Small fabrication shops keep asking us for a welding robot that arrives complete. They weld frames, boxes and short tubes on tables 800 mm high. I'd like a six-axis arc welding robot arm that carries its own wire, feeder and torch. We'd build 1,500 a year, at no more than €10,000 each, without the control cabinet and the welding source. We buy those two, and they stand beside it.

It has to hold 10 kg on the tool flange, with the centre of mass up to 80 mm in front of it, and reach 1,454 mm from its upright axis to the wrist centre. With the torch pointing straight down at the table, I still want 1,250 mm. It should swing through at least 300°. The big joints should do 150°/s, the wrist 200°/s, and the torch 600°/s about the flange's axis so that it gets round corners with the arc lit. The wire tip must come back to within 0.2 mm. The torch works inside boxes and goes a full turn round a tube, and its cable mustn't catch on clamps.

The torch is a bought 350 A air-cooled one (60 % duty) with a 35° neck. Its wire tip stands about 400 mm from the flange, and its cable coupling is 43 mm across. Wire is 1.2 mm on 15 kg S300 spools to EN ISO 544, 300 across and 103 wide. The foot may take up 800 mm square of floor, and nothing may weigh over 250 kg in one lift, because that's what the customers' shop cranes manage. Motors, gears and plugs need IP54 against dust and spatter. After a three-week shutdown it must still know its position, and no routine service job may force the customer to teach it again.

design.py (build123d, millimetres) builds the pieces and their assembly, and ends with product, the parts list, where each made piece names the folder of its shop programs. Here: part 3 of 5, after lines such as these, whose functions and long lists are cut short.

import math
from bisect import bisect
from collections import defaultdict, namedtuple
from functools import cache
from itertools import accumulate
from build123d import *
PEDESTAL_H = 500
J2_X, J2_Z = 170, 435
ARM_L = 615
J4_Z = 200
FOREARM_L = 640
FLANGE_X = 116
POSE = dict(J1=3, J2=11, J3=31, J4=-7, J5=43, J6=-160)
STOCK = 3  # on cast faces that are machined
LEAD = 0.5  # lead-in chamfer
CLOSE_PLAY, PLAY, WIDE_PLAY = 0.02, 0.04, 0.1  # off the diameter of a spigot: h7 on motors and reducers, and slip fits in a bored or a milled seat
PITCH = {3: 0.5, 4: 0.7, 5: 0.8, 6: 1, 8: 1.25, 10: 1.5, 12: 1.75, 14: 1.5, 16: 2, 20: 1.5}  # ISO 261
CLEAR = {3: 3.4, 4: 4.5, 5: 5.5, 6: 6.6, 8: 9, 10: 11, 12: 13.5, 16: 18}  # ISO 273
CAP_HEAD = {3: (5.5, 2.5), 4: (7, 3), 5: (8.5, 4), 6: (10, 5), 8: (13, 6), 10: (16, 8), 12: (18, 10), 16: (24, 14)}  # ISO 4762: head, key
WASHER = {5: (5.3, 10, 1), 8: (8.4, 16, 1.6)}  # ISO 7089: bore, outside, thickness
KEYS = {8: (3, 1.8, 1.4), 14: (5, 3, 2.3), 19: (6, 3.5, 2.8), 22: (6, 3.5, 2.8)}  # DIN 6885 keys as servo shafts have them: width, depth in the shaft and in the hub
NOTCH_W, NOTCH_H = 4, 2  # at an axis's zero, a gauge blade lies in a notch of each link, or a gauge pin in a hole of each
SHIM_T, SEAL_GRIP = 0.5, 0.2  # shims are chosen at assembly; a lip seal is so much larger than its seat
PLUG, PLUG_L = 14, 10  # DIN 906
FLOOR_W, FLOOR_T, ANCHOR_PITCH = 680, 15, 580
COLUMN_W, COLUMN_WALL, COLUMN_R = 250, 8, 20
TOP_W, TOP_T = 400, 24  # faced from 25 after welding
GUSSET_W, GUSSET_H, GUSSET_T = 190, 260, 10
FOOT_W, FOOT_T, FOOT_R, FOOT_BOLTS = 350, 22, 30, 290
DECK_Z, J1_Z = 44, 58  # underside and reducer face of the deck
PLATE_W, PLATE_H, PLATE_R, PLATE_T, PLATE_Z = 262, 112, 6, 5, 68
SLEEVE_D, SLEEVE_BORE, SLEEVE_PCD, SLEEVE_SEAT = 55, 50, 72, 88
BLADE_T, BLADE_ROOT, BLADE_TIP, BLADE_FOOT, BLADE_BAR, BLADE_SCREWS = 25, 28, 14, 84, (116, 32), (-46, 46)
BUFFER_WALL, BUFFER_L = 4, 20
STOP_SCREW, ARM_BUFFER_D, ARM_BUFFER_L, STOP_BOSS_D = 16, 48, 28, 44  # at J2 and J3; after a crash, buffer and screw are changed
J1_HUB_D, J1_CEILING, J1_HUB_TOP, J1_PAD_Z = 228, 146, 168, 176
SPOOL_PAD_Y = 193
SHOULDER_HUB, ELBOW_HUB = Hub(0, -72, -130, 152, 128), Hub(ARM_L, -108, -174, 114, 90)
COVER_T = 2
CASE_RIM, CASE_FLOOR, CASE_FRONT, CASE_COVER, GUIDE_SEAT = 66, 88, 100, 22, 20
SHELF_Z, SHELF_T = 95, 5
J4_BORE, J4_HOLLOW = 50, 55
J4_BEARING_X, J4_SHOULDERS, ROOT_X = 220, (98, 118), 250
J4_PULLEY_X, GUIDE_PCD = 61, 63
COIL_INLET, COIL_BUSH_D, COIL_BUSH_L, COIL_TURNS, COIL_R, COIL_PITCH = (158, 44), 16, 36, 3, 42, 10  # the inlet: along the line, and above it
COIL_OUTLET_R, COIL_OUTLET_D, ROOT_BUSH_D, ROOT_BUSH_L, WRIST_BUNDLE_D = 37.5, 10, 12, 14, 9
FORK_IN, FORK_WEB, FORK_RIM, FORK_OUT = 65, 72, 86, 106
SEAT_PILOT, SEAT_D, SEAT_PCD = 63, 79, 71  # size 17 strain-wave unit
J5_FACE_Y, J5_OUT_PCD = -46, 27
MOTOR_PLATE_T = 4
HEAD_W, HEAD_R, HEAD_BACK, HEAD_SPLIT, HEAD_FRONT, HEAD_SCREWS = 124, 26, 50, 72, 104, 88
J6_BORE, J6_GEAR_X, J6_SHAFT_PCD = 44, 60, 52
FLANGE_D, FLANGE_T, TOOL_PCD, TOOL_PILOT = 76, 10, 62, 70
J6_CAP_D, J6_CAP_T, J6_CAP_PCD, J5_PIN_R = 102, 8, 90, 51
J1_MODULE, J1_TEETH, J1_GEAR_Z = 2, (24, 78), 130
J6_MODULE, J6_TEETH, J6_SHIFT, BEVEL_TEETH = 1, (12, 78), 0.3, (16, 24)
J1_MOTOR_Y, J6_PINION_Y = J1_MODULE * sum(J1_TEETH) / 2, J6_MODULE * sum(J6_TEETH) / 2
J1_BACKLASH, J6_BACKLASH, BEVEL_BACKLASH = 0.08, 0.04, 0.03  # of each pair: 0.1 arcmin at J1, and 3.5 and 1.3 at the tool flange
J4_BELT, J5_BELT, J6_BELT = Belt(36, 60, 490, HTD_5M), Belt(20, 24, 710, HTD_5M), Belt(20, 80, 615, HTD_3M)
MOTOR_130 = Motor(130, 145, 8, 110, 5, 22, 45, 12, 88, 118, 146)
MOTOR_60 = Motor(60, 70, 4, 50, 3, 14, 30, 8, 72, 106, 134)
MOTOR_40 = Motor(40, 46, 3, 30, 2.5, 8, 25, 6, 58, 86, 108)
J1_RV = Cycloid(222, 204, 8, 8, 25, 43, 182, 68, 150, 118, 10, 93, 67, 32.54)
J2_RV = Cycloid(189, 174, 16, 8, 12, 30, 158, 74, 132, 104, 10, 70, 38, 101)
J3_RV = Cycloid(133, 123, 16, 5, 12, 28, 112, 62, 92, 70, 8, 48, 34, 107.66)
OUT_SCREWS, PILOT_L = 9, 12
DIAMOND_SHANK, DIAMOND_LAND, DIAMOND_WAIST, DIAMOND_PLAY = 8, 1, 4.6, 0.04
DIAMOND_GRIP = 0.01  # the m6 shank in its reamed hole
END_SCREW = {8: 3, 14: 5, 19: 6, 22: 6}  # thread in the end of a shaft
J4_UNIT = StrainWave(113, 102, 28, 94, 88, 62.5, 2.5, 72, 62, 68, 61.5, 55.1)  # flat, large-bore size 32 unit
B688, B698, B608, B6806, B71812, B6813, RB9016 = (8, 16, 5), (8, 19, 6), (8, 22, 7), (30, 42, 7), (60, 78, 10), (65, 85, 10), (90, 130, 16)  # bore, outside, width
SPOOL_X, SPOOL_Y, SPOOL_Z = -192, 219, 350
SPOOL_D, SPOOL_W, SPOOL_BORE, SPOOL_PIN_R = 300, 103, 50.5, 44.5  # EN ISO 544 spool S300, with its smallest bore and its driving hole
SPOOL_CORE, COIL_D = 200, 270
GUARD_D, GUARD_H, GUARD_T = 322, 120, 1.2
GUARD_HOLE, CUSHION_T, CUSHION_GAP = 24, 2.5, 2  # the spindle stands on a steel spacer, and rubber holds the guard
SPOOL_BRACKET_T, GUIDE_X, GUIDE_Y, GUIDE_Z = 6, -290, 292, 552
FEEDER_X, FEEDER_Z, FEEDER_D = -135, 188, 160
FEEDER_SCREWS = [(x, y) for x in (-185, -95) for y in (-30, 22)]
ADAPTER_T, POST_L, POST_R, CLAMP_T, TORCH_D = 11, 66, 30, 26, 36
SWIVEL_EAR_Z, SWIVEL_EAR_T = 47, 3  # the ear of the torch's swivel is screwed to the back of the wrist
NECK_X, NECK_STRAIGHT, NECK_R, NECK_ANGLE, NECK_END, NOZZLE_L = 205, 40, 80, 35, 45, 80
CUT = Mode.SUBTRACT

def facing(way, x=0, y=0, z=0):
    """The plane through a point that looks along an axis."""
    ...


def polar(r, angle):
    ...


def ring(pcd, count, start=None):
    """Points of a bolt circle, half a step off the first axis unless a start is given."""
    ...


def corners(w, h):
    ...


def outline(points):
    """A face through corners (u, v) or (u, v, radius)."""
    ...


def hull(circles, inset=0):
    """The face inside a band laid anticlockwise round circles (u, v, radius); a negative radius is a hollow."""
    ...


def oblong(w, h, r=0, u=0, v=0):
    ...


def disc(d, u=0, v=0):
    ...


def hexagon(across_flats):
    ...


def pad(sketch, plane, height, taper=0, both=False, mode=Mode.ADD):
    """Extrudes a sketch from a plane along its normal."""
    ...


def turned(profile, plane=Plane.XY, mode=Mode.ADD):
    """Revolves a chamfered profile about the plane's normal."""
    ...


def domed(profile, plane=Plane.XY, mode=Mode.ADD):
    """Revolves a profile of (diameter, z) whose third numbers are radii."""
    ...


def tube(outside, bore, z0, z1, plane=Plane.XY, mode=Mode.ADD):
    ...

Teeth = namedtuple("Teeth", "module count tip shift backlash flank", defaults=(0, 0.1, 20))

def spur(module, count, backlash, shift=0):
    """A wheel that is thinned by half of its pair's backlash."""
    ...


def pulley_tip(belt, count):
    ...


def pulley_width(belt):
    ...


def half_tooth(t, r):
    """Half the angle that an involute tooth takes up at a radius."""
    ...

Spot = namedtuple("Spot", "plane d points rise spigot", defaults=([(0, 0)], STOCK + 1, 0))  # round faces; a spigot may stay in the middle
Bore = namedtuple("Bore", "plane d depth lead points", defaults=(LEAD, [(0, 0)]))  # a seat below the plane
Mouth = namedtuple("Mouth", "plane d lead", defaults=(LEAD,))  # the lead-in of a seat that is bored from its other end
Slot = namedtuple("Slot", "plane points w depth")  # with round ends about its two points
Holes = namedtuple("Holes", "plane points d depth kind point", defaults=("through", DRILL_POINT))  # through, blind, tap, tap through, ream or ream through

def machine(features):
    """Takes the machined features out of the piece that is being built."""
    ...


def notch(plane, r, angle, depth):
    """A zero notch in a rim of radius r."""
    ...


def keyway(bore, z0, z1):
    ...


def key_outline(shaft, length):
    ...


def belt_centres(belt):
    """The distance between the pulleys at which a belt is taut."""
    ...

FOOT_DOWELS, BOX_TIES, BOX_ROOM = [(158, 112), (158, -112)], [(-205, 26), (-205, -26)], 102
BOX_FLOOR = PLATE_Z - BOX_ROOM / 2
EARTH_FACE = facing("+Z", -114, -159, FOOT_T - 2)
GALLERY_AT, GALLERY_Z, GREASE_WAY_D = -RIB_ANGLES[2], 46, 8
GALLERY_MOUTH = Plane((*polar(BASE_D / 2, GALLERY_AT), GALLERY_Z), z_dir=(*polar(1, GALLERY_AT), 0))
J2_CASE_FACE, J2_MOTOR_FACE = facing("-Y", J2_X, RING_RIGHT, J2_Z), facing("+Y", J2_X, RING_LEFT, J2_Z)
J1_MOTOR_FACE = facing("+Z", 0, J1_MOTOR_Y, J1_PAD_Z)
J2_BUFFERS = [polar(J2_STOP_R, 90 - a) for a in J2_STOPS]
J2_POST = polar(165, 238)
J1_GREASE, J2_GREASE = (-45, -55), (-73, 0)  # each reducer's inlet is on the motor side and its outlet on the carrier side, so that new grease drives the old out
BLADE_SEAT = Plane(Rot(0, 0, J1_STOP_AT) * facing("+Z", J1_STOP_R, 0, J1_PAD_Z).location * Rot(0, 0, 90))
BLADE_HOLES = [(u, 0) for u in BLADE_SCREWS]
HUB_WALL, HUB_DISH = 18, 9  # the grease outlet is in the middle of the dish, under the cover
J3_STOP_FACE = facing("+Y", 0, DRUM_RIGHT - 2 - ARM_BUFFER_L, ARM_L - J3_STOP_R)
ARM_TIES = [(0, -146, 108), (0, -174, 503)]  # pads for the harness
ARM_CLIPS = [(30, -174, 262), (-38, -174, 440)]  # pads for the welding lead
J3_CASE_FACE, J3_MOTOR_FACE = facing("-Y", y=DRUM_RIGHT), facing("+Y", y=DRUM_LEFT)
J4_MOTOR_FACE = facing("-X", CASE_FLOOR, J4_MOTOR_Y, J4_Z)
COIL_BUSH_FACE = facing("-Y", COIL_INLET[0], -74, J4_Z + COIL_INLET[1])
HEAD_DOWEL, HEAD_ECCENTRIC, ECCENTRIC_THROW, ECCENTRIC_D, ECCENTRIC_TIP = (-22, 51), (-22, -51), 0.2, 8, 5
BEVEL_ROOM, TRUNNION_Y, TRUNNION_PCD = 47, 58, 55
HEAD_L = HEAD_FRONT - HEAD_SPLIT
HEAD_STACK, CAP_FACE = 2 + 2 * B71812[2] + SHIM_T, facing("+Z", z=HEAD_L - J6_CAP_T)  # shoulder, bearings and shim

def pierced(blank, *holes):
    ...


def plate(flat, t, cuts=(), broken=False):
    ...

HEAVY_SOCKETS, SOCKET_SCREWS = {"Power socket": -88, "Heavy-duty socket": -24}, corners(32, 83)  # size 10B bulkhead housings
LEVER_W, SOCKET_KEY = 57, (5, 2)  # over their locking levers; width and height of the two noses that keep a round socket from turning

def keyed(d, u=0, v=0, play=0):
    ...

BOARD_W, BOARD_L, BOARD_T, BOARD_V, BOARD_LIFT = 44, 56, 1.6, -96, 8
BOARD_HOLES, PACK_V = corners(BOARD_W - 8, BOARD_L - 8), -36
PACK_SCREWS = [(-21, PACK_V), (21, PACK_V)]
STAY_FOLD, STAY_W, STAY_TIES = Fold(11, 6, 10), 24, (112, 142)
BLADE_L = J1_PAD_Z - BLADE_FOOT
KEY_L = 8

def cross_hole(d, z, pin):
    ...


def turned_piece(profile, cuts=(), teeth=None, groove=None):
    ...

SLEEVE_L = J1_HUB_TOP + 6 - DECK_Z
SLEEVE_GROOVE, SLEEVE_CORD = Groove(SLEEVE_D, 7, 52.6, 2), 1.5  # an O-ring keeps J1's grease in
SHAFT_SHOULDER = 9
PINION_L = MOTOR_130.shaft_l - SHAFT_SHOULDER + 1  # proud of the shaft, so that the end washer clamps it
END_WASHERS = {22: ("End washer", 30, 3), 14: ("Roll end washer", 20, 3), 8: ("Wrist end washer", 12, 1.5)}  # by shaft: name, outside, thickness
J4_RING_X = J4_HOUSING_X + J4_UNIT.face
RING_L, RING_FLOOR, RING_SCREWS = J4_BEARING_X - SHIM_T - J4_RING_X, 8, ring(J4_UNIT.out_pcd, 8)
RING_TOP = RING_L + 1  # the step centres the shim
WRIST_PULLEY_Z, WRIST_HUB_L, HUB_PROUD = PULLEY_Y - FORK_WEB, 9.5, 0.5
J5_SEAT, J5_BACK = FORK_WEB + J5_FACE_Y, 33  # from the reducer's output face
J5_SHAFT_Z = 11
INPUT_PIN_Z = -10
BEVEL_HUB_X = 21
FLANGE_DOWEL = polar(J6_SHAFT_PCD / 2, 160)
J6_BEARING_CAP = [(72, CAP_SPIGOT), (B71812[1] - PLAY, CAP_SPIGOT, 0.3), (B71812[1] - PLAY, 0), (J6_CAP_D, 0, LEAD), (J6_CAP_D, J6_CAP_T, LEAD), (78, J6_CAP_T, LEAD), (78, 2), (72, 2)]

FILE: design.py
J6_BEARING_CAP_CUTS = [Holes(facing("+Z", z=J6_CAP_T), ring(J6_CAP_PCD, 6, 0), CLEAR[4], J6_CAP_T), Spot(facing("+Z", z=J6_CAP_T - 4), 8, ring(J6_CAP_PCD, 6, 0), 4),
                       Slot(facing("+Z", z=J6_CAP_T), [(0, 54), (0, 42)], NOTCH_W, NOTCH_H)]


def make_j6_bearing_cap():
    return turned_piece(J6_BEARING_CAP, J6_BEARING_CAP_CUTS)


ECCENTRIC_PIN = [(0, -STOCK), (ECCENTRIC_D - 0.01, -STOCK), (ECCENTRIC_D - 0.01, 8, 0.3), (5.4, 8), (5.4, HEAD_L - 1, 0.3), (0, HEAD_L - 1)]
ECCENTRIC_PIN_CUTS = [Spot(facing("-Z"), 19, [(0, ECCENTRIC_THROW)], STOCK + 1, ECCENTRIC_TIP - 0.01), Slot(facing("+Z", z=HEAD_L - 1), [(0, -4), (0, 4)], 1, 1.5)]


def make_eccentric_pin():
    return turned_piece(ECCENTRIC_PIN, ECCENTRIC_PIN_CUTS)


FLANGE_HUB = FLANGE_X - HEAD_SPLIT - HEAD_STACK
TOOL_DOWEL = polar(TOOL_PCD / 2, 15)
TOOL_FLANGE = [(B71812[0], -FLANGE_HUB, 0.3), (65, -FLANGE_HUB, LEAD), (65, -FLANGE_T), (FLANGE_D, -FLANGE_T, LEAD), (FLANGE_D, -3, LEAD), (TOOL_PILOT - WIDE_PLAY, -3), (TOOL_PILOT - WIDE_PLAY, 0, LEAD),
               (J6_BORE, 0, LEAD), (J6_BORE, -FLANGE_T), (B71812[0], -FLANGE_T)]
TOOL_FLANGE_CUTS = [Holes(Plane.XY, ring(J6_SHAFT_PCD, 6, 0), CLEAR[3], FLANGE_T), Spot(facing("+Z", z=-4), 6, ring(J6_SHAFT_PCD, 6, 0), 4),
                    Holes(Plane.XY, ring(TOOL_PCD, 6), 4, 6.2, "tap"), Holes(Plane.XY, [TOOL_DOWEL], 4, 6, "ream"), Holes(Plane.XY, [FLANGE_DOWEL], 3, FLANGE_T, "ream through"),
                    notch(facing("+Z", z=-3), FLANGE_D / 2, 90, FLANGE_T - 2.5)]


def make_tool_flange():
    return turned_piece(TOOL_FLANGE, TOOL_FLANGE_CUTS)


# ======== Torch holder ========
POST_SCREWS, POST_SINK = [(-POST_R, -5), (-POST_R, 5)], 5.5
POST_DOWELS, TORCH_KEY = [(-POST_R - 4.5, 0), (-POST_R + 4.5, 0)], (-21.5, 0)  # with the torch's collar, they keep the tool point when it is changed
ADAPTER = [(TOOL_PILOT, -2.5, 0.3), (FLANGE_D + 4, -2.5, LEAD), (FLANGE_D + 4, ADAPTER_T, 1), (J6_BORE, ADAPTER_T, LEAD), (J6_BORE, 0, LEAD), (TOOL_PILOT, 0)]
ADAPTER_CUTS = [Holes(facing("-Z"), ring(TOOL_PCD, 6), CLEAR[4], ADAPTER_T), Holes(facing("-Z"), POST_SCREWS, CLEAR[5], ADAPTER_T), Spot(facing("-Z", z=POST_SINK), 9, POST_SCREWS, POST_SINK),
                Holes(facing("-Z"), [(TOOL_DOWEL[0], -TOOL_DOWEL[1])], 4, 5, "ream"), Holes(facing("+Z", z=ADAPTER_T), POST_DOWELS, 3, 4.5, "ream")]


def make_adapter_flange():
    return turned_piece(ADAPTER, ADAPTER_CUTS)


POST_SECTION = (16, 20)
TORCH_POST_CUTS = [cut for face in (facing("+Z", POST_R, 0, POST_L), facing("-Z", POST_R)) for cut in (Holes(face, POST_SCREWS, 5, 12, "tap"), Holes(face, POST_DOWELS, 3, 6, "ream"))]


def make_torch_post():
    return plate(oblong(*POST_SECTION), POST_L, TORCH_POST_CUTS)


CLAMP_W, CLAMP_SCREW_X, CLAMP_SLIT = 48, 25, 2
TORCH_CLAMP_CUTS = [Bore(facing("+Z", z=CLAMP_T), TORCH_D, CLAMP_T + 0.5), Holes(facing("+Z", z=CLAMP_T), POST_SCREWS, CLEAR[5], CLAMP_T),
                    Holes(facing("+Z", z=CLAMP_T), [TORCH_KEY], 3, 6, "ream"), Holes(facing("-Z"), POST_DOWELS, 3, 4.5, "ream"),
                    Holes(facing("+Y", CLAMP_SCREW_X, 12, CLAMP_T / 2), [(0, 0)], CLEAR[5], 12), Holes(facing("-Y", CLAMP_SCREW_X, -12, CLAMP_T / 2), [(0, 0)], 5, 12, "tap through")]


def torch_clamp_outline():
    half = [(-POST_R - 8, -12, 3), (-14, -CLAMP_W / 2, 10), (12, -CLAMP_W / 2, 10), (19, -12, 6), (32, -12, 3)]
    return outline(half + [(u, -v, r) for u, v, r in reversed(half)])


def make_torch_clamp():
    with BuildPart() as part:
        pad(torch_clamp_outline(), Plane.XY, CLAMP_T)
        machine(TORCH_CLAMP_CUTS)
        pad(oblong(24, CLAMP_SLIT, 0, CLAMP_SCREW_X), Plane.XY, CLAMP_T, mode=CUT)
    return part.part

# ======== Bought parts ========
def thread(plane, point, d, depth, male=False):
    return {"male": male, "d": d, "pitch": PITCH[d], "from": list(plane.from_local_coords((*point, 0))), "to": list(plane.from_local_coords((*point, -depth)))}


def threads(cuts):
    return [thread(h.plane, p, h.d, h.depth) for h in cuts if "tap" in h.kind for p in h.points]


def make_screw(d, length):  # ISO 4762
    head, key = CAP_HEAD[d]
    with BuildPart() as part:
        turned([(0, -length), (d, -length, 0.4), (d, 0), (head, 0), (head, d, d / 10), (0, d)])
        pad(hexagon(key), facing("-Z", z=d), 0.55 * d, mode=CUT)
    return part.part


def make_button_screw(d, length):  # ISO 7380
    with BuildPart() as part:
        domed([(0, -length), (d, -length), (d, 0), (1.9 * d, 0), (1.9 * d, 0.55 * d, 0.45 * d), (0, 0.55 * d)])
        pad(hexagon(round(0.6 * d)), facing("-Z", z=0.55 * d), 0.35 * d, mode=CUT)
    return part.part


def make_key():  # DIN 6885 A
    return plate(key_outline(8, KEY_L), KEYS[8][0])


def make_pipe_plug():  # DIN 906
    with BuildPart() as part:
        turned([(0, -PLUG_L), (PLUG, -PLUG_L, 1), (PLUG, 0, LEAD), (0, 0)])
        pad(hexagon(PLUG / 2), facing("-Z"), PLUG_L / 2, mode=CUT)
    return part.part


def make_dowel(d, length):  # ISO 2338
    return turned_piece([(0, 0), (d, 0, 0.4), (d, length, 0.4), (0, length)])


def make_diamond_pin(d, length):
    """A round shank, and a head that is relieved to two lands on Y."""
    head = d - DIAMOND_PLAY
    half = [(DIAMOND_LAND / 2, -head / 2), (DIAMOND_WAIST / 2, 0), (DIAMOND_LAND / 2, head / 2), (0, head / 2 + DIAMOND_LAND / 2)]
    with BuildPart() as part:
        turned([(0, 0), (d + DIAMOND_GRIP, 0, 0.4), (d + DIAMOND_GRIP, DIAMOND_SHANK), (head, DIAMOND_SHANK), (head, length, 0.8), (0, length)])
        pad(pierced(disc(2 * d), outline(half + [(-u, -v) for u, v in half])), Plane.XY.offset(DIAMOND_SHANK), length - DIAMOND_SHANK, mode=CUT)
    return part.part


def make_anchor():
    """What stands above the floor: stud, washer and nut."""
    with BuildPart() as part:
        turned([(0, -FLOOR_T), (16, -FLOOR_T), (16, 0), (40, 0), (40, 3), (16, 3), (16, 34, 1.5), (0, 34)])
        pad(hexagon(24), Plane.XY.offset(3), 14)
    return part.part


def make_grease_nipple():  # DIN 71412 A, M6
    with BuildPart() as part:
        turned([(0, -5.5), (6, -5.5, 0.4), (6, 3), (4.5, 5), (6.5, 7), (4, 10), (0, 10)])
        pad(hexagon(7), Plane.XY, 3)
    return part.part


def make_grease_plug():
    with BuildPart() as part:
        turned([(0, -5.5), (6, -5.5, 0.4), (6, 0), (10, 0), (10, 3, LEAD), (0, 3)])
        pad(hexagon(3), facing("-Z", z=3), 3, mode=CUT)
    return part.part


def make_washer(d):  # ISO 7089
    return plate(pierced(disc(WASHER[d][1]), disc(WASHER[d][0])), WASHER[d][2])


def make_earth_stud():
    return turned_piece([(0, 0), (5, 0), (5, 16, 0.6), (0, 16)])


def make_earth_nut():  # ISO 4032
    return plate(pierced(hexagon(8), disc(5)), 4.7)


def make_arm_buffer():
    """A sleeve stretched over the head of a stop screw."""
    return plate(pierced(disc(ARM_BUFFER_D), disc(CAP_HEAD[STOP_SCREW][0] - 1)), ARM_BUFFER_L)


def make_stop_buffer():
    """A sleeve as it lies stretched over the blade's tip; it takes a touch at teaching speed."""
    return plate(pierced(oblong(BLADE_TIP + 2 * BUFFER_WALL, BLADE_T + 2 * BUFFER_WALL, BUFFER_WALL), oblong(BLADE_TIP - 0.6, BLADE_T - 0.6)), BUFFER_L)


def make_cable_bush(hole, bore, length):
    return turned_piece([(bore, 0, 0.8), (hole + 0.8, 0, 0.8), (hole + 0.8, length, 0.8), (bore, length, 0.8)])


def make_cable_gland():  # EN 62444, M20 x 1.5
    with BuildPart() as part:
        domed([(0, -9), (20, -9), (20, 22, 4), (0, 22)])
        for z, height in ((0, 5), (8, 9)):
            pad(hexagon(24), Plane.XY.offset(z), height)
        turned([(0, -9), (15, -9), (15, 6), (WRIST_BUNDLE_D, 6), (WRIST_BUNDLE_D, 22), (0, 22)], mode=CUT)
    return part.part


def make_tie_mount():
    with BuildPart() as part:
        pad(oblong(22, 16, 3), Plane.XY, 9)
        machine([Holes(facing("+Z", z=9), [(0, 0)], CLEAR[5], 9), Spot(facing("+Z", z=3), 10, rise=6)])
        for x in (-8, 8):
            pad(oblong(3.6, 2, 0, x, 5), facing("-Y"), 10, both=True, mode=CUT)
    return part.part


def race(size):
    return size[0] + (size[1] - size[0]) / 3


def make_inner_ring(size):
    return turned_piece([(size[0], 0, 0.3), (race(size), 0), (race(size), size[2]), (size[0], size[2], 0.3)])


def make_outer_ring(size):
    """With the rolling elements and shields, which stand back from both faces."""
    (bore, d, w), gap = size, race(size) + 0.06
    land = d - (d - bore) / 3
    return turned_piece([(gap, 0.3), (land, 0.3), (land, 0), (d, 0, 0.3), (d, w, 0.3), (land, w), (land, w - 0.3), (gap, w - 0.3)])


def make_lip_seal(shaft, d, w):  # DIN 3760 A
    return turned_piece([(shaft + 1, 0), (d + SEAL_GRIP, 0, 0.3), (d + SEAL_GRIP, w, 0.3), (d - 3, w), (d - 3, 2), (shaft + 4, 2), (shaft + 4, w - 1), (shaft, w - 1), (shaft, w - 2)])


def make_end_cap():
    return turned_piece([(0, 0), (BEVEL_ROOM + SEAL_GRIP, 0, LEAD), (BEVEL_ROOM + SEAL_GRIP, 4), (BEVEL_ROOM - 3, 4), (BEVEL_ROOM - 3, 1.5), (0, 1.5)])


# ---- Servo motors: the flange face is z = 0 and the shaft points up
def motor_section(m, inset=0):
    """The housing's square, with its corners fluted for the screws."""
    half, flute = m.size / 2 - inset, m.pcd / 2 * math.cos(math.pi / 4) - CAP_HEAD[m.screw][0] / 2 - 1.5
    corner = [(half, flute, m.size / 60), (flute, flute, m.screw / 2), (flute, half, m.size / 60)]
    return outline([(*tuple(Vector(u, v).rotate(Axis.Z, turn))[:2], r) for turn in (0, 90, 180, 270) for u, v, r in corner])


def shoulder_z(m):
    return SHAFT_SHOULDER if m.size > 100 else MOTOR_PLATE_T + 1


def motor_sockets(m):
    """Mouth and way out of the power socket and the encoder socket."""
    if m is MOTOR_40:
        return [((x, 0, -m.length), (0, 0, -1)) for x in (8, -8)]
    proud = 8 * (m.size > 100)
    return [((0, m.size / 2 + proud, -(a + b) / 2), (0, 1, 0)) for a, b in ((m.stator, m.brake), (m.brake, m.length))]


def make_stator(m):
    with BuildPart() as part:
        pad(oblong(m.size, m.size, m.size / 9), facing("-Z"), m.flange)
        pad(motor_section(m), facing("-Z"), m.stator)
        turned([(0, 0), (m.pilot - CLOSE_PLAY, 0), (m.pilot - CLOSE_PLAY, m.pilot_h, LEAD), (0, m.pilot_h)])
        for turn in (0, 90, 180, 270) if m.size > 100 else ():  # cooling grooves
            for v in (-m.size / 6, m.size / 6):
                pad(oblong(4, 4, 0, m.size / 2, v), facing("-Z", z=-m.flange - 4).rotated((0, 0, turn)), m.stator, mode=CUT)
        turned([(0, -m.stator), (m.size / 2 + 1, -m.stator), (m.size / 2 + 1, -m.flange), (m.shaft + 0.06, -m.flange), (m.shaft + 0.06, m.pilot_h), (0, m.pilot_h)], mode=CUT)
        machine([Holes(Plane.XY, ring(m.pcd, 4), CLEAR[m.screw], m.flange)])
    return part.part


def rotor_cuts(m):
    return [Holes(facing("+Z", z=m.shaft_l), [(0, 0)], END_SCREW[m.shaft], 3 * END_SCREW[m.shaft], "tap")]


def make_rotor(m):
    d = m.shaft - 0.01
    with BuildPart() as part:
        turned([(0, -m.brake - 8), (d, -m.brake - 8), (d, -m.stator + 0.1), (m.size / 2, -m.stator + 0.1), (m.size / 2, -m.flange - 0.1), (d, -m.flange - 0.1), (d, m.shaft_l, LEAD), (0, m.shaft_l)])
        tube(min(m.shaft + 5, 1.4 * m.shaft), 0, m.pilot_h + 0.5, shoulder_z(m))
        (width, depth, _), length = KEYS[m.shaft], 2 * round(0.29 * m.shaft_l)
        pad(key_outline(m.shaft, length), facing("+X", m.shaft / 2 - depth, 0, m.shaft_l - 2 - length / 2), width)
        machine(rotor_cuts(m))
    return part.part


def make_brake(m):
    with BuildPart() as part:
        pad(motor_section(m, 0.5), facing("-Z", z=-m.stator), m.brake - m.stator)
        if m.size > 100:
            pad(oblong(28, 28, 4), facing("-Y", *motor_sockets(m)[0][0]), 12)
            for at in ring(0.86 * m.size, 8):  # screws of the rear cap
                pad(disc(7, *at), facing("-Z", z=-m.brake), 4)
                pad(Pos(*at) * hexagon(3), facing("-Z", z=-m.brake - 2), 2, mode=CUT)
        tube(m.shaft + 0.06, 0, -m.brake, 0, mode=CUT)
    return part.part


def make_encoder(m):
    d = round(m.size * (0.74 if m.size > 100 else 0.95))
    with BuildPart() as part:
        domed([(0, 1 - m.length), (d * 0.6, 1 - m.length), (d * 0.6, -m.length), (d, -m.length, d / 14), (d, -m.brake), (0, -m.brake)] if m.size > 40 else [(0, -m.length), (d, -m.length, 2), (d, -m.brake), (0, -m.brake)])
        if m.size > 40:
            pad(oblong(20, 18, 3), facing("-Y", *motor_sockets(m)[1][0]), m.size / 4)
        tube(m.shaft + 2, 0, -m.brake - 9, 0, mode=CUT)
    return part.part


# ---- Cycloidal reducers: the carrier's face is z = 0 and the input side is up
def make_cycloid_case(rv):
    pilot, bore = rv.pilot - CLOSE_PLAY, rv.carrier + 0.08
    profile = [(bore, 6), (pilot, 6, 1), (pilot, rv.under), (rv.d, rv.under, 1), (rv.d, rv.seat, LEAD), (pilot, rv.seat), (pilot, rv.seat + 4), (rv.pilot - 3.2, rv.seat + 4), (rv.pilot - 3.2, rv.seat + 6.8),
               (pilot, rv.seat + 6.8), (pilot, rv.seat + PILOT_L, 1), (rv.pilot - 9, rv.seat + PILOT_L), (rv.pilot - 9, rv.length - 3, 1), (bore, rv.length - 3),
               (bore, rv.length - 16), (bore - 10, rv.length - 16), (bore - 10, 24), (bore, 24)]
    return turned_piece(profile, [Holes(facing("+Z", z=rv.seat), ring(rv.pcd, rv.screws), CLEAR[rv.screw], rv.seat - rv.under)])


def carrier_cuts(rv):
    return [Holes(facing("-Z"), ring(rv.out_pcd, OUT_SCREWS, 0), rv.out_screw, 20, "tap"), Holes(facing("-Z"), [(-rv.out_pcd / 2, 0)], 6, 9, "ream")]


def make_cycloid_carrier(rv):
    d = rv.carrier
    profile = [(rv.recess, 0, LEAD), (d, 0, 1), (d, 23.96), (d - 10, 23.96), (d - 10, rv.length - 15.96), (d, rv.length - 15.96), (d, rv.length, 1), (rv.bore, rv.length), (rv.bore, 5), (rv.recess, 5)]
    cranks = [Holes(facing("+Z", z=rv.length), ring(rv.out_pcd, 3, GALLERY_AT), GREASE_WAY_D, rv.length)]  # the ways that grease finds along J1's crankshafts; the others pass it along the bore
    return turned_piece(profile, carrier_cuts(rv) + cranks * (rv is J1_RV))


def make_o_ring(rv):
    with BuildPart() as part:
        Torus((rv.pilot - 3.2) / 2 + 0.9, 1)
    return part.part


def make_sleeve_o_ring():
    with BuildPart() as part:
        Torus((SLEEVE_GROOVE.d - 0.1 + SLEEVE_CORD) / 2, SLEEVE_CORD / 2)
    return part.part


def make_input_gear(m, rv):
    """On the motor's shaft, in the motor's frame."""
    d = rv.bore - 2
    with BuildPart() as part:
        turned([(m.shaft, SHAFT_SHOULDER, LEAD), (d, SHAFT_SHOULDER, 1), (d, m.shaft_l + 3, 2), (20, m.shaft_l + 3), (20, m.shaft_l + 16, LEAD), (CLEAR[6], m.shaft_l + 16), (CLEAR[6], m.shaft_l), (m.shaft, m.shaft_l)])
        keyway(m.shaft, 0, m.shaft_l)
    return part.part


def make_centre_gear():
    t, low, top = spur(J1_MODULE, J1_TEETH[1], J1_BACKLASH), J1_Z + J1_RV.length - J1_GEAR_Z + 0.1, J1_CEILING - J1_GEAR_Z
    profile = [(58, -24), (J1_RV.bore - 0.08, -24, 1), (J1_RV.bore - 0.08, low), (76, low), (76, 0), (t.tip, 0), (t.tip, 11), (70, 11), (70, top), (B6813[0] + 0.02, top), (B6813[0] + 0.02, top + B6813[2], LEAD), (58, top + B6813[2])]
    return turned_piece(profile, teeth=(t, 0, 11))


# ---- Strain-wave reducers; J4's parts stand on the back of its bearing housing, J5's on its output face
J4_INPUT_Z, J4_INPUT_SCREWS = J4_UNIT.face - J4_UNIT.length, ring(J4_UNIT.in_pcd, 6)
J4_OUTPUT_CUTS, J4_INPUT_CUTS = [Holes(facing("+Z", z=J4_UNIT.face), RING_SCREWS, 5, 9, "tap")], [Holes(facing("-Z", z=J4_INPUT_Z), J4_INPUT_SCREWS, 3, 6, "tap")]


def make_j4_reducer_case():
    """Fixed spline, flexspline, seals and the outer rings of the unit's bearings."""
    u = J4_UNIT
    profile = [(u.in_d + 0.06, J4_INPUT_Z + 4), (u.body, J4_INPUT_Z + 4, LEAD), (u.body, -u.flange), (u.d, -u.flange, LEAD), (u.d, 0, LEAD), (u.pilot - CLOSE_PLAY, 0), (u.pilot - CLOSE_PLAY, 2, 0.3),
               (82.08, 2), (82.08, -5.96), (92.08, -5.96), (92.08, -16.04), (80.08, -16.04), (80.08, -44.04), (u.in_d + 0.06, -44.04)]
    return turned_piece(profile, [Holes(Plane.XY, ring(u.pcd, 12), CLEAR[4], u.flange)])


def make_j4_reducer_output():
    u = J4_UNIT
    return turned_piece([(62.08, -16), (92, -16), (92, -6), (82, -6), (82, u.face, 0.3), (u.recess, u.face, 0.3), (u.recess, 0), (u.bore, 0), (u.bore, -3), (62.08, -3)], J4_OUTPUT_CUTS)


def make_j4_wave_generator():
    u, d = J4_UNIT, J4_UNIT.in_d - CLOSE_PLAY
    return turned_piece([(u.bore, J4_INPUT_Z, LEAD), (d, J4_INPUT_Z, LEAD), (d, -44), (80, -44), (80, -16.04), (62, -16.04), (62, -4), (u.bore, -4)], J4_INPUT_CUTS)


def make_j5_reducer_case():
    profile = [(38.04, 4), (SEAT_PILOT - PLAY, 4, LEAD), (SEAT_PILOT - PLAY, J5_SEAT), (SEAT_D, J5_SEAT, 0.3), (SEAT_D, J5_BACK, 0.3), (48, J5_BACK), (48, J5_BACK - 2), (44.08, J5_BACK - 2),
               (44.08, 15.04), (50.08, 15.04), (50.08, 7.96), (38.04, 7.96)]
    return turned_piece(profile, [Holes(facing("+Z", z=J5_BACK), ring(SEAT_PCD, 6), CLEAR[4], J5_BACK - J5_SEAT)])


J5_OUTPUT_CUTS = [Holes(facing("-Z"), ring(J5_OUT_PCD, 6), 5, 9, "tap")]


def make_j5_reducer_output():
    """Flange, crossed roller ring and flexspline cup."""
    profile = [(0, 0), (38 - PLAY, 0, LEAD), (38 - PLAY, 8), (50, 8), (50, 15), (44, 15), (44, 30.5), (43, 30.5), (43, 17), (B688[1], 17), (B688[1], J5_SHAFT_Z), (13.5, J5_SHAFT_Z), (13.5, J5_SHAFT_Z - 1), (0, J5_SHAFT_Z - 1)]
    return turned_piece(profile, J5_OUTPUT_CUTS)


def make_j5_wave_generator():
    return turned_piece([(B688[0], 19), (18, 19), (18, 23), (42.9, 23), (42.9, 30), (18, 30), (18, 31), (B688[0], 31)])


BEVEL_FACE = 4.5
Bevel = namedtuple("Bevel", "count mate bore hub back pin_z pin", defaults=(0, 0))
BEVEL_PINION = Bevel(*BEVEL_TEETH, 6, 13, FORK_WEB - 6 - J6_PINION_Y, FORK_WEB + INPUT_PIN_Z - J6_PINION_Y, 2)
BEVEL_WHEEL = Bevel(*BEVEL_TEETH[::-1], 8, 16, BEVEL_HUB_X)


def bevel_cone(b):
    """The pitch cone's angle and length, the ways along it and out of it, a tooth's tip and root at its heel, and the scale of its toe."""
    cone, length = math.atan2(b.count, b.mate), J6_MODULE * math.hypot(b.count, b.mate) / 2
    along, out = Vector(math.sin(cone), 0, math.cos(cone)), Vector(math.cos(cone), 0, -math.sin(cone))
    return cone, length, along, out, along * length + out * J6_MODULE, along * length - out * 1.6 * J6_MODULE, 1 - BEVEL_FACE / length


def make_bevel_gear(b):
    """A straight bevel gear with the tip of its pitch cone at the origin."""
    cone, length, along, out, tip, root, small = bevel_cone(b)
    t = Teeth(J6_MODULE, b.count / math.cos(cone), 0, 0, BEVEL_BACKLASH / 2)
    r = t.module * t.count / 2
    flank = [polar(r + h * t.module, 180 / t.count - half_tooth(t, r + h * t.module)) for h in (-1.25, -0.6, 0, 0.6, 1.2)]
    gap = [along * length + out * (u - r) + Vector(0, v, 0) for u, v in flank + [(u, -v) for u, v in reversed(flank)]]
    with BuildPart() as part:
        turned([(b.bore, root.Z * small), *((2 * p.X, p.Z) for p in (root * small, tip * small, tip, root)), (b.hub, root.Z), (b.hub, b.back, 0.3), (b.bore, b.back)])
        with PolarLocations(0, b.count, 180 / b.count):
            add(Solid.make_loft([Wire.make_polygon([p * f for p in gap]) for f in (small - 0.1, 1.1)], ruled=True), mode=CUT)
        if b.pin:
            machine([cross_hole(b.hub, b.pin_z, b.pin)])
        else:
            keyway(b.bore, 0, b.back)
    return part.part


# ---- Timing pulleys: the teeth start at z = 0. Each is keyed, and the screw in the shaft's end clamps its hub against a shoulder; J4's is screwed to the wave generator
Pulley = namedtuple("Pulley", "belt count bore hub hub_l floor")  # floor: where the end washer lies
J4_MOTOR_PULLEY_Z, J4_INPUT_X, PULLEY_FLANGE_T = CASE_FLOOR - J4_PULLEY_X - pulley_width(J4_BELT), J4_RING_X - J4_UNIT.length, 1


def motor_pulley(belt, m, hub, z):
    return Pulley(belt, belt.driver, m.shaft, hub, z - shoulder_z(m), m.shaft_l + HUB_PROUD - z)


PULLEYS = {"J4 motor pulley": motor_pulley(J4_BELT, MOTOR_60, 28, J4_MOTOR_PULLEY_Z), "J4 pulley": Pulley(J4_BELT, J4_BELT.follower, J4_HOLLOW, 74, 0, J4_INPUT_X - J4_PULLEY_X),
           "J5 motor pulley": motor_pulley(J5_BELT, MOTOR_40, 18, WRIST_PULLEY_Z), "J5 pulley": Pulley(J5_BELT, J5_BELT.follower, B688[0], 0, 0, WRIST_HUB_L),
           "J6 motor pulley": motor_pulley(J6_BELT, MOTOR_40, 15, WRIST_PULLEY_Z), "J6 pulley": Pulley(J6_BELT, J6_BELT.follower, B608[0], 0, 0, WRIST_HUB_L)}
J4_PULLEY_HOLES = Holes(facing("-Z"), J4_INPUT_SCREWS, CLEAR[3], PULLEYS["J4 pulley"].floor)


def pulley_outline(belt, count):
    """Round grooves between teeth whose tips are rounded on both sides."""
    r, form = pulley_tip(belt, count) / 2, belt.type
    mouth = math.degrees(math.asin((form.groove_r + form.tip_r + form.flare) / (r - form.tip_r)))
    groove = [(r - form.tip_r, -mouth, form.tip_r), (r - form.groove_depth + form.groove_r, 0, -form.groove_r), (r - form.tip_r, mouth, form.tip_r)]
    return hull([(*polar(at, 360 * k / count + angle), radius) for k in range(count) for at, angle, radius in groove])


def make_pulley(name):
    p = PULLEYS[name]
    width = pulley_width(p.belt)
    with BuildPart() as part:
        pad(pulley_outline(p.belt, p.count), Plane.XY, width)
        if p.hub_l:  # a motor's pulley has a hub and two flanges
            turned([(0, -p.hub_l), (p.hub, -p.hub_l, LEAD), (p.hub, 0), (0, 0)])
            for z in (-PULLEY_FLANGE_T, width):
                tube(round(pulley_tip(p.belt, p.count) + 5), 0, z, z + PULLEY_FLANGE_T)
        if p.bore in KEYS:
            tube(END_WASHERS[p.bore][1] + 0.6, 0, 0, p.floor)
            tube(END_WASHERS[p.bore][1] + 0.6, 0, p.floor, p.floor + width, mode=CUT)
            keyway(p.bore, -p.hub_l, p.floor)
        else:
            turned([(0, width), (p.hub, width), (p.hub, p.floor + 2, LEAD), (J4_UNIT.in_d, p.floor + 2, LEAD), (J4_UNIT.in_d, p.floor), (0, p.floor)])
            machine([J4_PULLEY_HOLES])
        tube(p.bore, 0, -p.hub_l, p.floor, mode=CUT)
        machine([Mouth(facing("-Z", z=-p.hub_l), p.bore, 0.3)])
    return part.part


def make_belt(belt):
    """From the follower at the origin to the driver on +X."""
    wheels = [(0, 0, pulley_tip(belt, belt.follower) / 2), (belt_centres(belt), 0, pulley_tip(belt, belt.driver) / 2)]
    return plate(pierced(hull(wheels, -belt.type.back), hull(wheels)), belt.type.width)


# ---- Terminals and battery: the panel's face is z = 0
def make_heavy_socket():
    with BuildPart() as part:
        pad(oblong(43, 93, 4), Plane.XY, 3)
        pad(oblong(43, 73, 5), Plane.XY, 28)
        pad(oblong(34, 64, 2), facing("-Z"), 16)
        for side in (-1, 1):  # a locking lever on its pins at each end, drawn fixed
            pivot, grip = (side * 25, 18), (side * 50, 30)
            pad(disc(7, *pivot), facing("+X"), LEVER_W / 2, both=True)
            pad(disc(8, *grip), facing("+X"), LEVER_W / 2, both=True)
            for x in (-25, 25):
                pad(hull([(*pivot, 7), (*grip, 5), (side * 24, 38, 5)][::side]), facing("+X", x), 2, both=True)
        pad(oblong(35, 65, 2), Plane.XY.offset(14), 14, mode=CUT)
        machine([Holes(facing("+Z", z=3), SOCKET_SCREWS, CLEAR[4], 3)])
    return part.part


def make_panel_socket(d, length, bore=0):
    with BuildPart() as part:
        turned([(bore, -14), (d, -14, LEAD), (d, 0), (d + 8, 0), (d + 8, 4, LEAD), (d + 2, 4), (d + 2, length, 1), (d / 2, length), (d / 2, 4), (bore, 4)])
        if not bore:  # the gas union takes no torque
            pad(keyed(d), Plane.XY, 0.3 - PLATE_T)
    return part.part


def make_panel_nut(d):
    return plate(pierced(hexagon(d + 6), disc(d)), 5)


def make_standoff():
    return turned_piece([(3, 0), (4.2, 0), (4.2, BOARD_LIFT), (3, BOARD_LIFT)])


def make_battery_pack():
    with BuildPart() as part:
        pad(oblong(50, 12, 3), Plane.XY, 3)
        pad(oblong(30, 17, 6, 0, 8.5), facing("-Y"), 26, both=True)
        machine([Holes(facing("+Z", 0, -PACK_V, 3), PACK_SCREWS, CLEAR[3], 3)])
    return part.part


# ---- Spool and conduit
SPINDLE_CUTS = [Holes(facing("-Z"), [(0, 0)], 12, 24, "tap")]
SPOOL_LIFT = SPOOL_Y - SPOOL_PAD_Y - SPOOL_BRACKET_T - CUSHION_GAP - GUARD_T


def make_guard_washer():
    return plate(pierced(disc(70), disc(GUARD_HOLE)), CUSHION_T)


def make_spool_spindle():
    return turned_piece([(0, 0), (70, 0), (70, 5, 1), (30, 5), (30, 90), (40, 90), (40, 96), (0, 96)], SPINDLE_CUTS)


def make_spool_hub():
    with BuildPart() as part:
        turned([(30.1, 5), (104, 5), (104, SPOOL_LIFT), (SPOOL_BORE - 0.4, SPOOL_LIFT), (SPOOL_BORE - 0.4, SPOOL_LIFT + SPOOL_W - 2), (48, SPOOL_LIFT + SPOOL_W - 2), (48, SPOOL_LIFT + SPOOL_W + 10),
                (42, SPOOL_LIFT + SPOOL_W + 10), (42, 90), (30.1, 90)])
        pad(disc(9.5, SPOOL_PIN_R), Plane.XY.offset(SPOOL_LIFT), 12)  # driving pin
    return part.part


def make_spool_nut():
    with BuildPart() as part:
        turned([(48, 0), (76, 0), (76, 10, 2), (48, 10)])
        machine([Holes(facing("+Z", z=10), ring(84, 8), 16, 10)])
    return part.part


def make_spool():
    with BuildPart() as part:
        turned([(SPOOL_BORE, 0), (SPOOL_D, 0), (SPOOL_D, 5), (SPOOL_CORE, 5), (SPOOL_CORE, SPOOL_W - 5), (SPOOL_D, SPOOL_W - 5), (SPOOL_D, SPOOL_W), (SPOOL_BORE, SPOOL_W)])
        tube(SPOOL_D - 14, SPOOL_CORE + 6, SPOOL_W - 2, SPOOL_W, mode=CUT)
        machine([Holes(facing("+Z", z=SPOOL_W), ring(136, 6), 52, SPOOL_W), Holes(facing("-Z"), [(SPOOL_PIN_R, 0)], 10, 16, "blind")])
    return part.part


def make_wire_coil():
    return turned_piece([(SPOOL_CORE, 5), (COIL_D, 5), (COIL_D, SPOOL_W - 5), (SPOOL_CORE, SPOOL_W - 5)])


CONDUIT_D, CONDUIT_SLEEVE_L, INLET_SLEEVE_L = 12, 215, 150


def make_conduit_sleeve():
    return turned_piece([(4, -16), (16, -16, LEAD), (16, 0), (40, 0), (40, 8, 2), (30, 8), (27, 130), (17, CONDUIT_SLEEVE_L), (CONDUIT_D, CONDUIT_SLEEVE_L), (CONDUIT_D, 20), (4, 20)])


def make_inlet_sleeve():
    return turned_piece([(4, -10), (16, -10, LEAD), (16, 0), (30, 0, 1), (28, 80), (17, INLET_SLEEVE_L), (CONDUIT_D, INLET_SLEEVE_L), (CONDUIT_D, 20), (4, 20)])


# ---- Wire feeder, in the elbow's frame
FEEDER_FOOT, FEEDER_OUT, FEEDER_IN = SHELF_Z + SHELF_T, -45, -232
FEEDER_KNOBS, FEEDER_STUD, FEEDER_PLUG, FEEDER_GAS = (-78, -200), (-62, -46, J4_Z - 12), (-88, -44, 128), (-88, -44, 148)
FEEDER_CUTS = [Holes(facing("-Z", z=FEEDER_FOOT), [(x, -y) for x, y in FEEDER_SCREWS], 6, 13, "tap"), Holes(facing("-X", FEEDER_IN, 0, J4_Z), [(0, 0)], 16, 14, "tap"),
               Holes(facing("+Z", z=232), [(x, -12) for x in FEEDER_KNOBS], 8, 18, "tap")]


def make_wire_feeder():
    with BuildPart() as part:
        pad(oblong(120, 80, 8, -140, -2), facing("+Z", z=FEEDER_FOOT), 20, 8)
        pad(outline([(-190, 115), (-90, 115), (FEEDER_OUT, 165, 10), (FEEDER_OUT, 232, 10), (FEEDER_IN, 232, 10), (FEEDER_IN, 165, 10)]), facing("-Y", y=18), 48)  # roll plate
        domed([(0, 12), (FEEDER_D - 24, 12), (FEEDER_D - 14, 55), (FEEDER_D, 55, 3), (FEEDER_D, 82, 8), (FEEDER_D - 44, 96, 20), (56, 98), (52, 108, 4), (0, 108)], facing("+Y", FEEDER_X, 0, FEEDER_Z))  # pancake motor
        for at in ring(112, 4):
            pad(disc(16, *at), facing("+Y", FEEDER_X, 85, FEEDER_Z), 17)
        for at in ring(80, 2, 20):  # brush caps with their slots
            pad(disc(18, *at), facing("+Y", FEEDER_X, 94, FEEDER_Z), 16)
            pad(oblong(20, 2, 0, *at), facing("+Y", FEEDER_X, 108, FEEDER_Z), 2, mode=CUT)
        tube(FEEDER_D + 2, FEEDER_D - 2, 66, 67, facing("+Y", FEEDER_X, 0, FEEDER_Z), CUT)  # seam of its two shells
        for at in corners(62, 42):  # four feed rolls
            pad(disc(40, *at), facing("-Y", -139, -30, J4_Z), 14)
        pad(oblong(26, 26, 3), facing("+Y", *FEEDER_STUD), 18)  # power clamp with its M10 stud and nut
        pad(disc(10), facing("-Y", *FEEDER_STUD), 18)
        pad(hexagon(16), facing("-Y", *FEEDER_STUD).offset(6), 8)
        pad(oblong(28, 40, 4, -42, -136), facing("-X", -94), 40)  # gas valve and control socket
        for at, d in ((FEEDER_PLUG, 20), (FEEDER_GAS, 12)):
            pad(disc(d), facing("-X", *at), 8)
        tube(34, 0, 0, 30, facing("+X", FEEDER_OUT, 0, J4_Z))  # outlet
        machine(FEEDER_CUTS)
    return part.part


def make_pressure_knob():
    with BuildPart() as part:
        domed([(0, -15), (8, -15), (8, 14), (17, 14), (25, 44, 10), (24, 60, 5), (0, 60)])
    return part.part


# ---- Torch, from the tool flange's face
COLLAR_Z, SWIVEL_Z = ADAPTER_T + POST_L + CLAMP_T, HEAD_BACK - FLANGE_X


def make_torch_swivel():
    """The cable's half of the rotary contact for current, gas and switch. A sliding sleeve with an ear keeps it from turning with J6"""
    with BuildPart() as part:
        domed([(41, SWIVEL_Z - 5, 0.9), (43, SWIVEL_Z - 5), (43, -14), (24, -14), (24, 10), (0, 10), (0, -30), (41, -30)])
        pad(hull([(0, 0, 14), (0, SWIVEL_EAR_Z, 6)]), Plane.XY.offset(SWIVEL_Z), -SWIVEL_EAR_T)
        tube(41, 0, SWIVEL_Z - 4, -30, mode=CUT)
        machine([Holes(Plane.XY.offset(SWIVEL_Z), [(0, SWIVEL_EAR_Z)], CLEAR[4], SWIVEL_EAR_T)])
    return part.part


def make_torch_cable_end():
    return turned_piece([(0, 10.04), (24.08, 10.04), (24.08, -13.96), (40, -13.96), (40, 52, 1), (34, 52), (34, 56), (0, 56)])


def make_collision_mount():
    with BuildPart() as part:
        turned([(0, 56), (TORCH_D - 1, 56, 1), (TORCH_D - 1, 72), (32, 72), (32, 75), (TORCH_D - PLAY, 75), (TORCH_D - PLAY, COLLAR_Z), (49, COLLAR_Z), (49, COLLAR_Z + 4, 1), (TORCH_D, COLLAR_Z + 4),
                (TORCH_D, 120), (52, 120, 3), (52, 160, 3), (40, 160), (45, 166), (38, 171), (43, 176), (34, 182), (0, 182)])
        pad(hull([(0, 0, 20), (0, -34, 11)]), Plane.XY.offset(182), NECK_X - 182)  # neck socket
        jumper = Edge.make_spline([Vector(0, -12, 113), Vector(0, -37, 125), Vector(0, -52, 156), Vector(0, -34, 186)])  # current and gas pass the switch
        sweep(Plane(jumper @ 0, z_dir=jumper % 0) * disc(11), jumper)
        machine([Holes(facing("-Z", z=COLLAR_Z), [TORCH_KEY], 3, 4)])
    return part.part


NECK_BEND = Pos(0, -NECK_R, NECK_X + NECK_STRAIGHT) * Rot(NECK_ANGLE, 0, 0) * Pos(0, NECK_R, 0)
NOZZLE_SEAT = NECK_BEND * Pos(0, 0, NECK_END)


def make_torch_neck():
    with BuildPart() as part:
        pad(disc(20), Plane.XY.offset(NECK_X), NECK_STRAIGHT)
        revolve(Plane.XY.offset(NECK_X + NECK_STRAIGHT) * disc(20), Axis((0, -NECK_R, NECK_X + NECK_STRAIGHT), (1, 0, 0)), NECK_ANGLE)
        turned([(0, 0), (20, 0), (20, NECK_END), (14, NECK_END), (14, NECK_END + 35), (8, NECK_END + 42), (6, NECK_END + NOZZLE_L - 2), (1.2, NECK_END + NOZZLE_L - 2), (1.2, NECK_END + NOZZLE_L + 12),
                (0, NECK_END + NOZZLE_L + 12)], Plane(NECK_BEND))  # tip holder, contact tip and wire
    return part.part


def make_gas_nozzle():
    return turned_piece([(14, 0), (23, 0, 1), (23, 26), (21, 27), (21, 55), (16, NOZZLE_L), (13, NOZZLE_L), (18, 55), (18, 24), (14, 24)])


BASE = Pos(0, 0, PEDESTAL_H) * Rot(0, 0, -90)
TURNTABLE = BASE * Rot(0, 0, POSE["J1"])
LOWER_ARM = TURNTABLE * Pos(J2_X, 0, J2_Z) * Rot(0, POSE["J2"], 0)
ELBOW = LOWER_ARM * Pos(0, 0, ARM_L) * Rot(0, POSE["J3"], 0)
FORK = ELBOW * Pos(0, 0, J4_Z) * Rot(POSE["J4"], 0, 0)
WRIST = FORK * Pos(FOREARM_L, 0, 0) * Rot(0, POSE["J5"], 0)
TOOL = WRIST * Rot(POSE["J6"], 0, 0) * facing("+X", FLANGE_X).location
OVER = Rot(180, 0, 0)


def on(frame, plane, z=0):
    return frame * plane.location * Pos(0, 0, z)


def up(z):
    return Pos(0, 0, z)


def point(frame, *at):
    return [round(v, 3) for v in (frame * Pos(*at)).position]


def way(frame, *along):
    return [round(v, 6) for v in (frame * Pos(*(along or (0, 0, 1)))).position - frame.position]


# ======== Copies, bodies and order of assembly ========
PLACES, BODIES, JOINS = defaultdict(list), defaultdict(list, base=[]), []


def put(name, body, *places, come=(0, 0, 1), travel=80, **joins):
    """A step that brings copies in along their own axis; press="Hub-1" joins each to that copy."""
    copies = [f"{name}-{len(PLACES[name]) + k + 1}" for k in range(len(places))]
    PLACES[name] += places
    BODIES[body] += copies
    JOINS.extend([copy, other, kind] for copy in copies for kind, others in joins.items() for other in ([others] if isinstance(others, str) else others))
    return {"put": copies, "from": way(places[0], *come), "travel": travel}


def under(name, body, *places, **words):
    return put(name, body, *places, come=(0, 0, -1), **words)


def together(*steps):
    return {**steps[0], "put": [copy for step in steps for copy in step["put"]]}


def sideways(step, *aside):
    """The step, brought over its place from the side."""
    return {"put": step["put"], "path": [[round(v * step["travel"], 3) for v in step["from"]], list(aside)]}


def bench(name, steps, come, travel):
    """A group that is built aside and then put in."""
    return [{"group": name, "steps": steps}, {"put": ["@" + name], "from": come, "travel": travel}]


def screws(d, length, body, face, points=((0, 0),), clear=5):
    """Class 12.9; they go in with thread locker, which also seals them."""
    return put(f"Screw M{d}x{length}", body, *(face * Pos(*p) for p in points), travel=length + clear)


def saddles(body, *mounts):
    return [put("Cable saddle", body, *mounts, travel=20), together(*(screws(5, 10, body, mount * up(3), clear=10) for mount in mounts))]


def stay(body, boss, heading):
    return [put("Cable stay", body, boss * Rot(0, 0, heading), travel=200), screws(8, 20, body, boss * up(STAY_FOLD.t))]


def hub_clamp(name, body, place):
    """The washer and the screw that clamp a pulley on the end of its shaft."""
    p = PULLEYS[name]
    (washer, _, t), d = END_WASHERS[p.bore], END_SCREW[p.bore]
    return [put(washer, body, place * up(p.floor), travel=15), put(f"Button screw M{d}x{2 * d + 2}", body, place * up(p.floor + t), travel=20)]


def key(body, shaft, seat):
    return put("Key 3x3x8", body, on(shaft, seat.plane, -seat.depth), travel=10, press=f"{body} shaft-1")


def keyed_pulley(name, body, place, shaft, seat):
    return [key(body, shaft, seat), put(name, body, place), *hub_clamp(name, body, place)]


def cross_pin(gear, length, body, place, shaft):
    return put(f"Dowel {gear.pin}x{length}", body, on(place, facing("+X", -length / 2, 0, gear.pin_z)), travel=40, press=shaft)


def waist_stop():
    seat = on(TURNTABLE, BLADE_SEAT)
    blade = [put("Stop blade", "turntable", on(seat, facing("-Y", y=BLADE_T / 2))), under("Stop buffer", "turntable", seat * up(-BLADE_L), travel=30, press="Stop blade-1")]
    return [*bench("J1 stop", blade, [0, 0, 1], 200), screws(12, 50, "turntable", seat * up(BLADE_BAR[1]), BLADE_HOLES)]

def arm_stops(body, face, points=((0, 0),)):
    sleeves, posts = put("Stop sleeve", body, *(face * Pos(*p) for p in points), travel=30), screws(STOP_SCREW, 40, body, face * up(ARM_BUFFER_L - STOP_SCREW), points)
    return [sleeves, posts, *(put("Arm buffer", body, face * Pos(*p), travel=40, press=post) for p, post in zip(points, posts["put"]))]


def bearing(name, place, inner, outer, side=1):
    """inner and outer: the body of each ring, and the copy that it is seated on."""
    rings = [put(f"Bearing {name} {which}", body, place, come=(0, 0, side), press=seat) for which, (body, *seat) in (("inner", inner), ("outer", outer))]
    return together(*rings)


def motor(name, body, rotor, place):
    return together(*(under(f"{name} motor {part}", rotor if part == "rotor" else body, place) for part in ("stator", "rotor", "brake", "encoder")))


def motor_screws(m, length, body, place):
    return screws(m.screw, length, body, place * up(-m.flange) * OVER, ring(m.pcd, 4))


def centre_gear():
    """It comes loose with J1's reducer, and stands on the press's table while its bearing goes on."""
    steps = [put("J1 centre gear", "J1 centre gear", TURNTABLE * up(J1_GEAR_Z)), bearing("6813", TURNTABLE * up(J1_CEILING), ["J1 centre gear", "J1 centre gear-1"], ["turntable", "Turntable-1"])]
    return bench("J1 centre gear", steps, [0, 0, 1], 60)


def cycloid(joint, rv, place, case, carrier):
    """The reducer with its O-ring, and the screws of its case."""
    steps = [together(put(f"{joint} reducer case", case, place), put(f"{joint} reducer carrier", carrier, place)), put(f"{joint} O-ring", case, place * up(rv.seat + 5.4))]
    if rv is J1_RV:
        PLACES["J1 reducer carrier"] = [BASE * up(J1_Z)]
        steps += centre_gear()
    else:
        PLACES[f"{joint} reducer carrier"] = [place * Rot(0, 0, POSE[joint] if rv is J2_RV else -POSE[joint])]
    return [*bench(f"{joint} reducer", steps, way(place, 0, 0, -1), 120), screws(rv.screw, 25 if rv.screw == 5 else 30, case, place * up(rv.under) * OVER, ring(rv.pcd, rv.screws))]


def geared_motor(joint, name, m, body, face):
    place, rotor = face * OVER, f"{joint} rotor"
    steps = [motor(name, body, rotor, place), put(f"{joint} input gear", rotor, place), screws(6, 30, rotor, place * up(m.shaft_l + 16))]
    return [*bench(f"{joint} motor", steps, way(face), 120), motor_screws(m, 25, body, place)]


def belt_motor(joint, name, m, body, place, plate_name, slot_points, slot_screw, z):
    """A motor on its slotted plate, with the flanged pulley."""
    rotor, wheel = f"{joint} rotor", f"{joint} motor pulley"
    steps = [put(plate_name, body, place), motor(name, body, rotor, place), motor_screws(m, m.flange + MOTOR_PLATE_T, body, place), put(wheel, rotor, place * up(z), travel=40), *hub_clamp(wheel, rotor, place * up(z))]
    return [*bench(f"{joint} motor", steps, way(place), 170), screws(slot_screw, 12, body, place * up(MOTOR_PLATE_T), slot_points)]


def belt(joint, body, follower, driver):
    toward = (follower.inverse() * driver).position
    step = put(f"{joint} belt", body, follower * Rot(0, 0, math.degrees(math.atan2(toward.Y, toward.X))) * up(1))
    return {"put": step["put"], "in_place": "wound"}  # an endless belt, slipped over the unflanged pulley and tensioned by the motor's slots


def pedestal_steps(robot):
    """The robot is built and wired on a stand that leaves its underside open, and goes on last."""
    gussets = [Rot(0, 0, turn) * facing("-Y", COLUMN_W / 2, GUSSET_T / 2, FLOOR_T).location for turn in (0, 90, 180, 270)]
    return [put("Floor plate", "base", Pos()), put("Column", "base", up(FLOOR_T), weld="Floor plate-1"),  # MAG fillet welds
            put("Gusset", "base", *gussets, come=(0, 1, 0), travel=500, weld=["Floor plate-1", "Column-1"]), put("Top plate", "base", BASE * up(-TOP_T), weld="Column-1"),
            put("Floor anchor", "base", *(Pos(*p, FLOOR_T) for p in corners(ANCHOR_PITCH, ANCHOR_PITCH))),
            put("Dowel 10x24", "base", *(BASE * Pos(*p, -14) for p in FOOT_DOWELS), press="Top plate-1"), *bench("robot", robot, [0, 0, 1], 100),
            *(sideways(screws(16, 40, "base", BASE * Pos(x, y, FOOT_T - 2)), 2 * y, 0, 0) for x, y in corners(FOOT_BOLTS, FOOT_BOLTS))]


J1_MOTOR = on(TURNTABLE, J1_MOTOR_FACE) * Rot(0, 0, 90) * OVER
J2_MOTOR_SEAT, J3_MOTOR_SEAT = on(TURNTABLE, J2_MOTOR_FACE) * Rot(0, 0, -90), on(ELBOW, J3_MOTOR_FACE) * Rot(0, 0, 90)


def waist_steps():
    deck = on(BASE, facing("-Z", z=DECK_Z))
    turntable = [put("Turntable", "turntable", TURNTABLE), put("Seal 55x70x8", "turntable", TURNTABLE * up(J1_HUB_TOP) * OVER, press="Turntable-1"),
                 *cycloid("J1", J1_RV, TURNTABLE * up(J1_Z), "turntable", "base")]
    sleeve = [put("Cable sleeve", "base", BASE * up(DECK_Z)), put("Sleeve O-ring", "base", BASE * up(DECK_Z + SLEEVE_GROOVE.z + SLEEVE_GROOVE.width / 2), travel=140)]
    waist = [put("Base", "base", BASE), put("Dowel 6x16", "base", BASE * Pos(-J1_RV.out_pcd / 2, 0, J1_Z - 8), press="Base-1"), put("Pipe plug", "base", on(BASE, GALLERY_MOUTH, -1)),
             put("Washer M8", "base", on(BASE, EARTH_FACE), travel=20), screws(8, 12, "base", on(BASE, EARTH_FACE, WASHER[8][2])),  # for the plant's earth lead
             *bench("turntable", turntable, [0, 0, 1], 150), screws(10, 30, "base", deck, ring(J1_RV.out_pcd, OUT_SCREWS, 0)),
             *bench("cable sleeve", sleeve, [0, 0, -1], 200), screws(4, 10, "base", deck * up(4), ring(SLEEVE_PCD, 4)),
             put("Waist liner", "base", deck * up(4), press="Cable sleeve-1"), sideways(put("Waist liner", "base", BASE * up(DECK_Z + SLEEVE_L), travel=180, press="Cable sleeve-1"), 0, 250, 0),
             *(sideways(step, 0, 200, 0) for step in saddles("base", *(BASE * Pos(*p, BOX_FLOOR) for p in BOX_TIES)))]
    end = SHAFT_SHOULDER + PINION_L
    drive = [motor("Main", "turntable", "J1 rotor", J1_MOTOR), put("J1 pinion", "J1 rotor", J1_MOTOR * up(end - PINION_L)), put("End washer", "J1 rotor", J1_MOTOR * up(end)),
             screws(6, 16, "J1 rotor", J1_MOTOR * up(end + 3))]
    return [*waist, *bench("J1 motor", drive, [0, 0, 1], 400), motor_screws(MOTOR_130, 25, "turntable", J1_MOTOR), put("Grease nipple", "turntable", TURNTABLE * Pos(*J1_GREASE, J1_PAD_Z)), *waist_stop()]


def hub_steps(hub, rv, cover):
    outer = on(LOWER_ARM, facing("-Y", 0, hub.outer, hub.z))
    return [screws(rv.out_screw, 35, "lower arm", on(LOWER_ARM, facing("-Y", 0, hub.seat - HUB_WALL, hub.z)), ring(rv.out_pcd, OUT_SCREWS, 0)),
            put("Pipe plug", "lower arm", on(LOWER_ARM, facing("-Y", 0, hub.seat - HUB_DISH, hub.z))), put(cover, "lower arm", outer), screws(4, 8, "lower arm", outer * up(COVER_T), ring(hub.d - 12, 4))]


def shoulder_steps():
    face = on(TURNTABLE, J2_CASE_FACE)
    dowels = [on(LOWER_ARM, facing("+Y", -rv.out_pcd / 2, hub.seat - 8, hub.z)) for hub, rv in ((SHOULDER_HUB, J2_RV), (ELBOW_HUB, J3_RV))]
    mounts = [on(LOWER_ARM, facing("-Y", *at)) * Rot(0, 0, 90) for at in ARM_TIES + ARM_CLIPS]
    arm = [put("Lower arm", "lower arm", LOWER_ARM), put("Dowel 6x16", "lower arm", *dowels, press="Lower arm-1"), *saddles("lower arm", *mounts), *arm_stops("lower arm", on(LOWER_ARM, J3_STOP_FACE))]
    return [*cycloid("J2", J2_RV, face * up(J2_RV.seat) * OVER, "turntable", "lower arm"), *arm_stops("turntable", face, J2_BUFFERS),
            put("Grease nipple", "turntable", on(TURNTABLE, J2_MOTOR_FACE) * Pos(*J2_GREASE)), *geared_motor("J2", "Main", MOTOR_130, "turntable", J2_MOTOR_SEAT),
            *bench("lower arm", arm, way(face), 100), *hub_steps(SHOULDER_HUB, J2_RV, "Shoulder cover"), *stay("turntable", face * Pos(*J2_POST), 35)]


J4_LINE, J4_OUT, J4_MOTOR = on(ELBOW, facing("+X", 0, 0, J4_Z)), on(FORK, facing("+X")), on(ELBOW, J4_MOTOR_FACE)
COIL_BUSH = on(ELBOW, COIL_BUSH_FACE, -COIL_BUSH_L)
RING_BUSH, ROOT_BUSH = (J4_OUT * Pos(0, COIL_OUTLET_R, x) for x in (J4_RING_X + RING_TOP - ROOT_BUSH_L, ROOT_X))
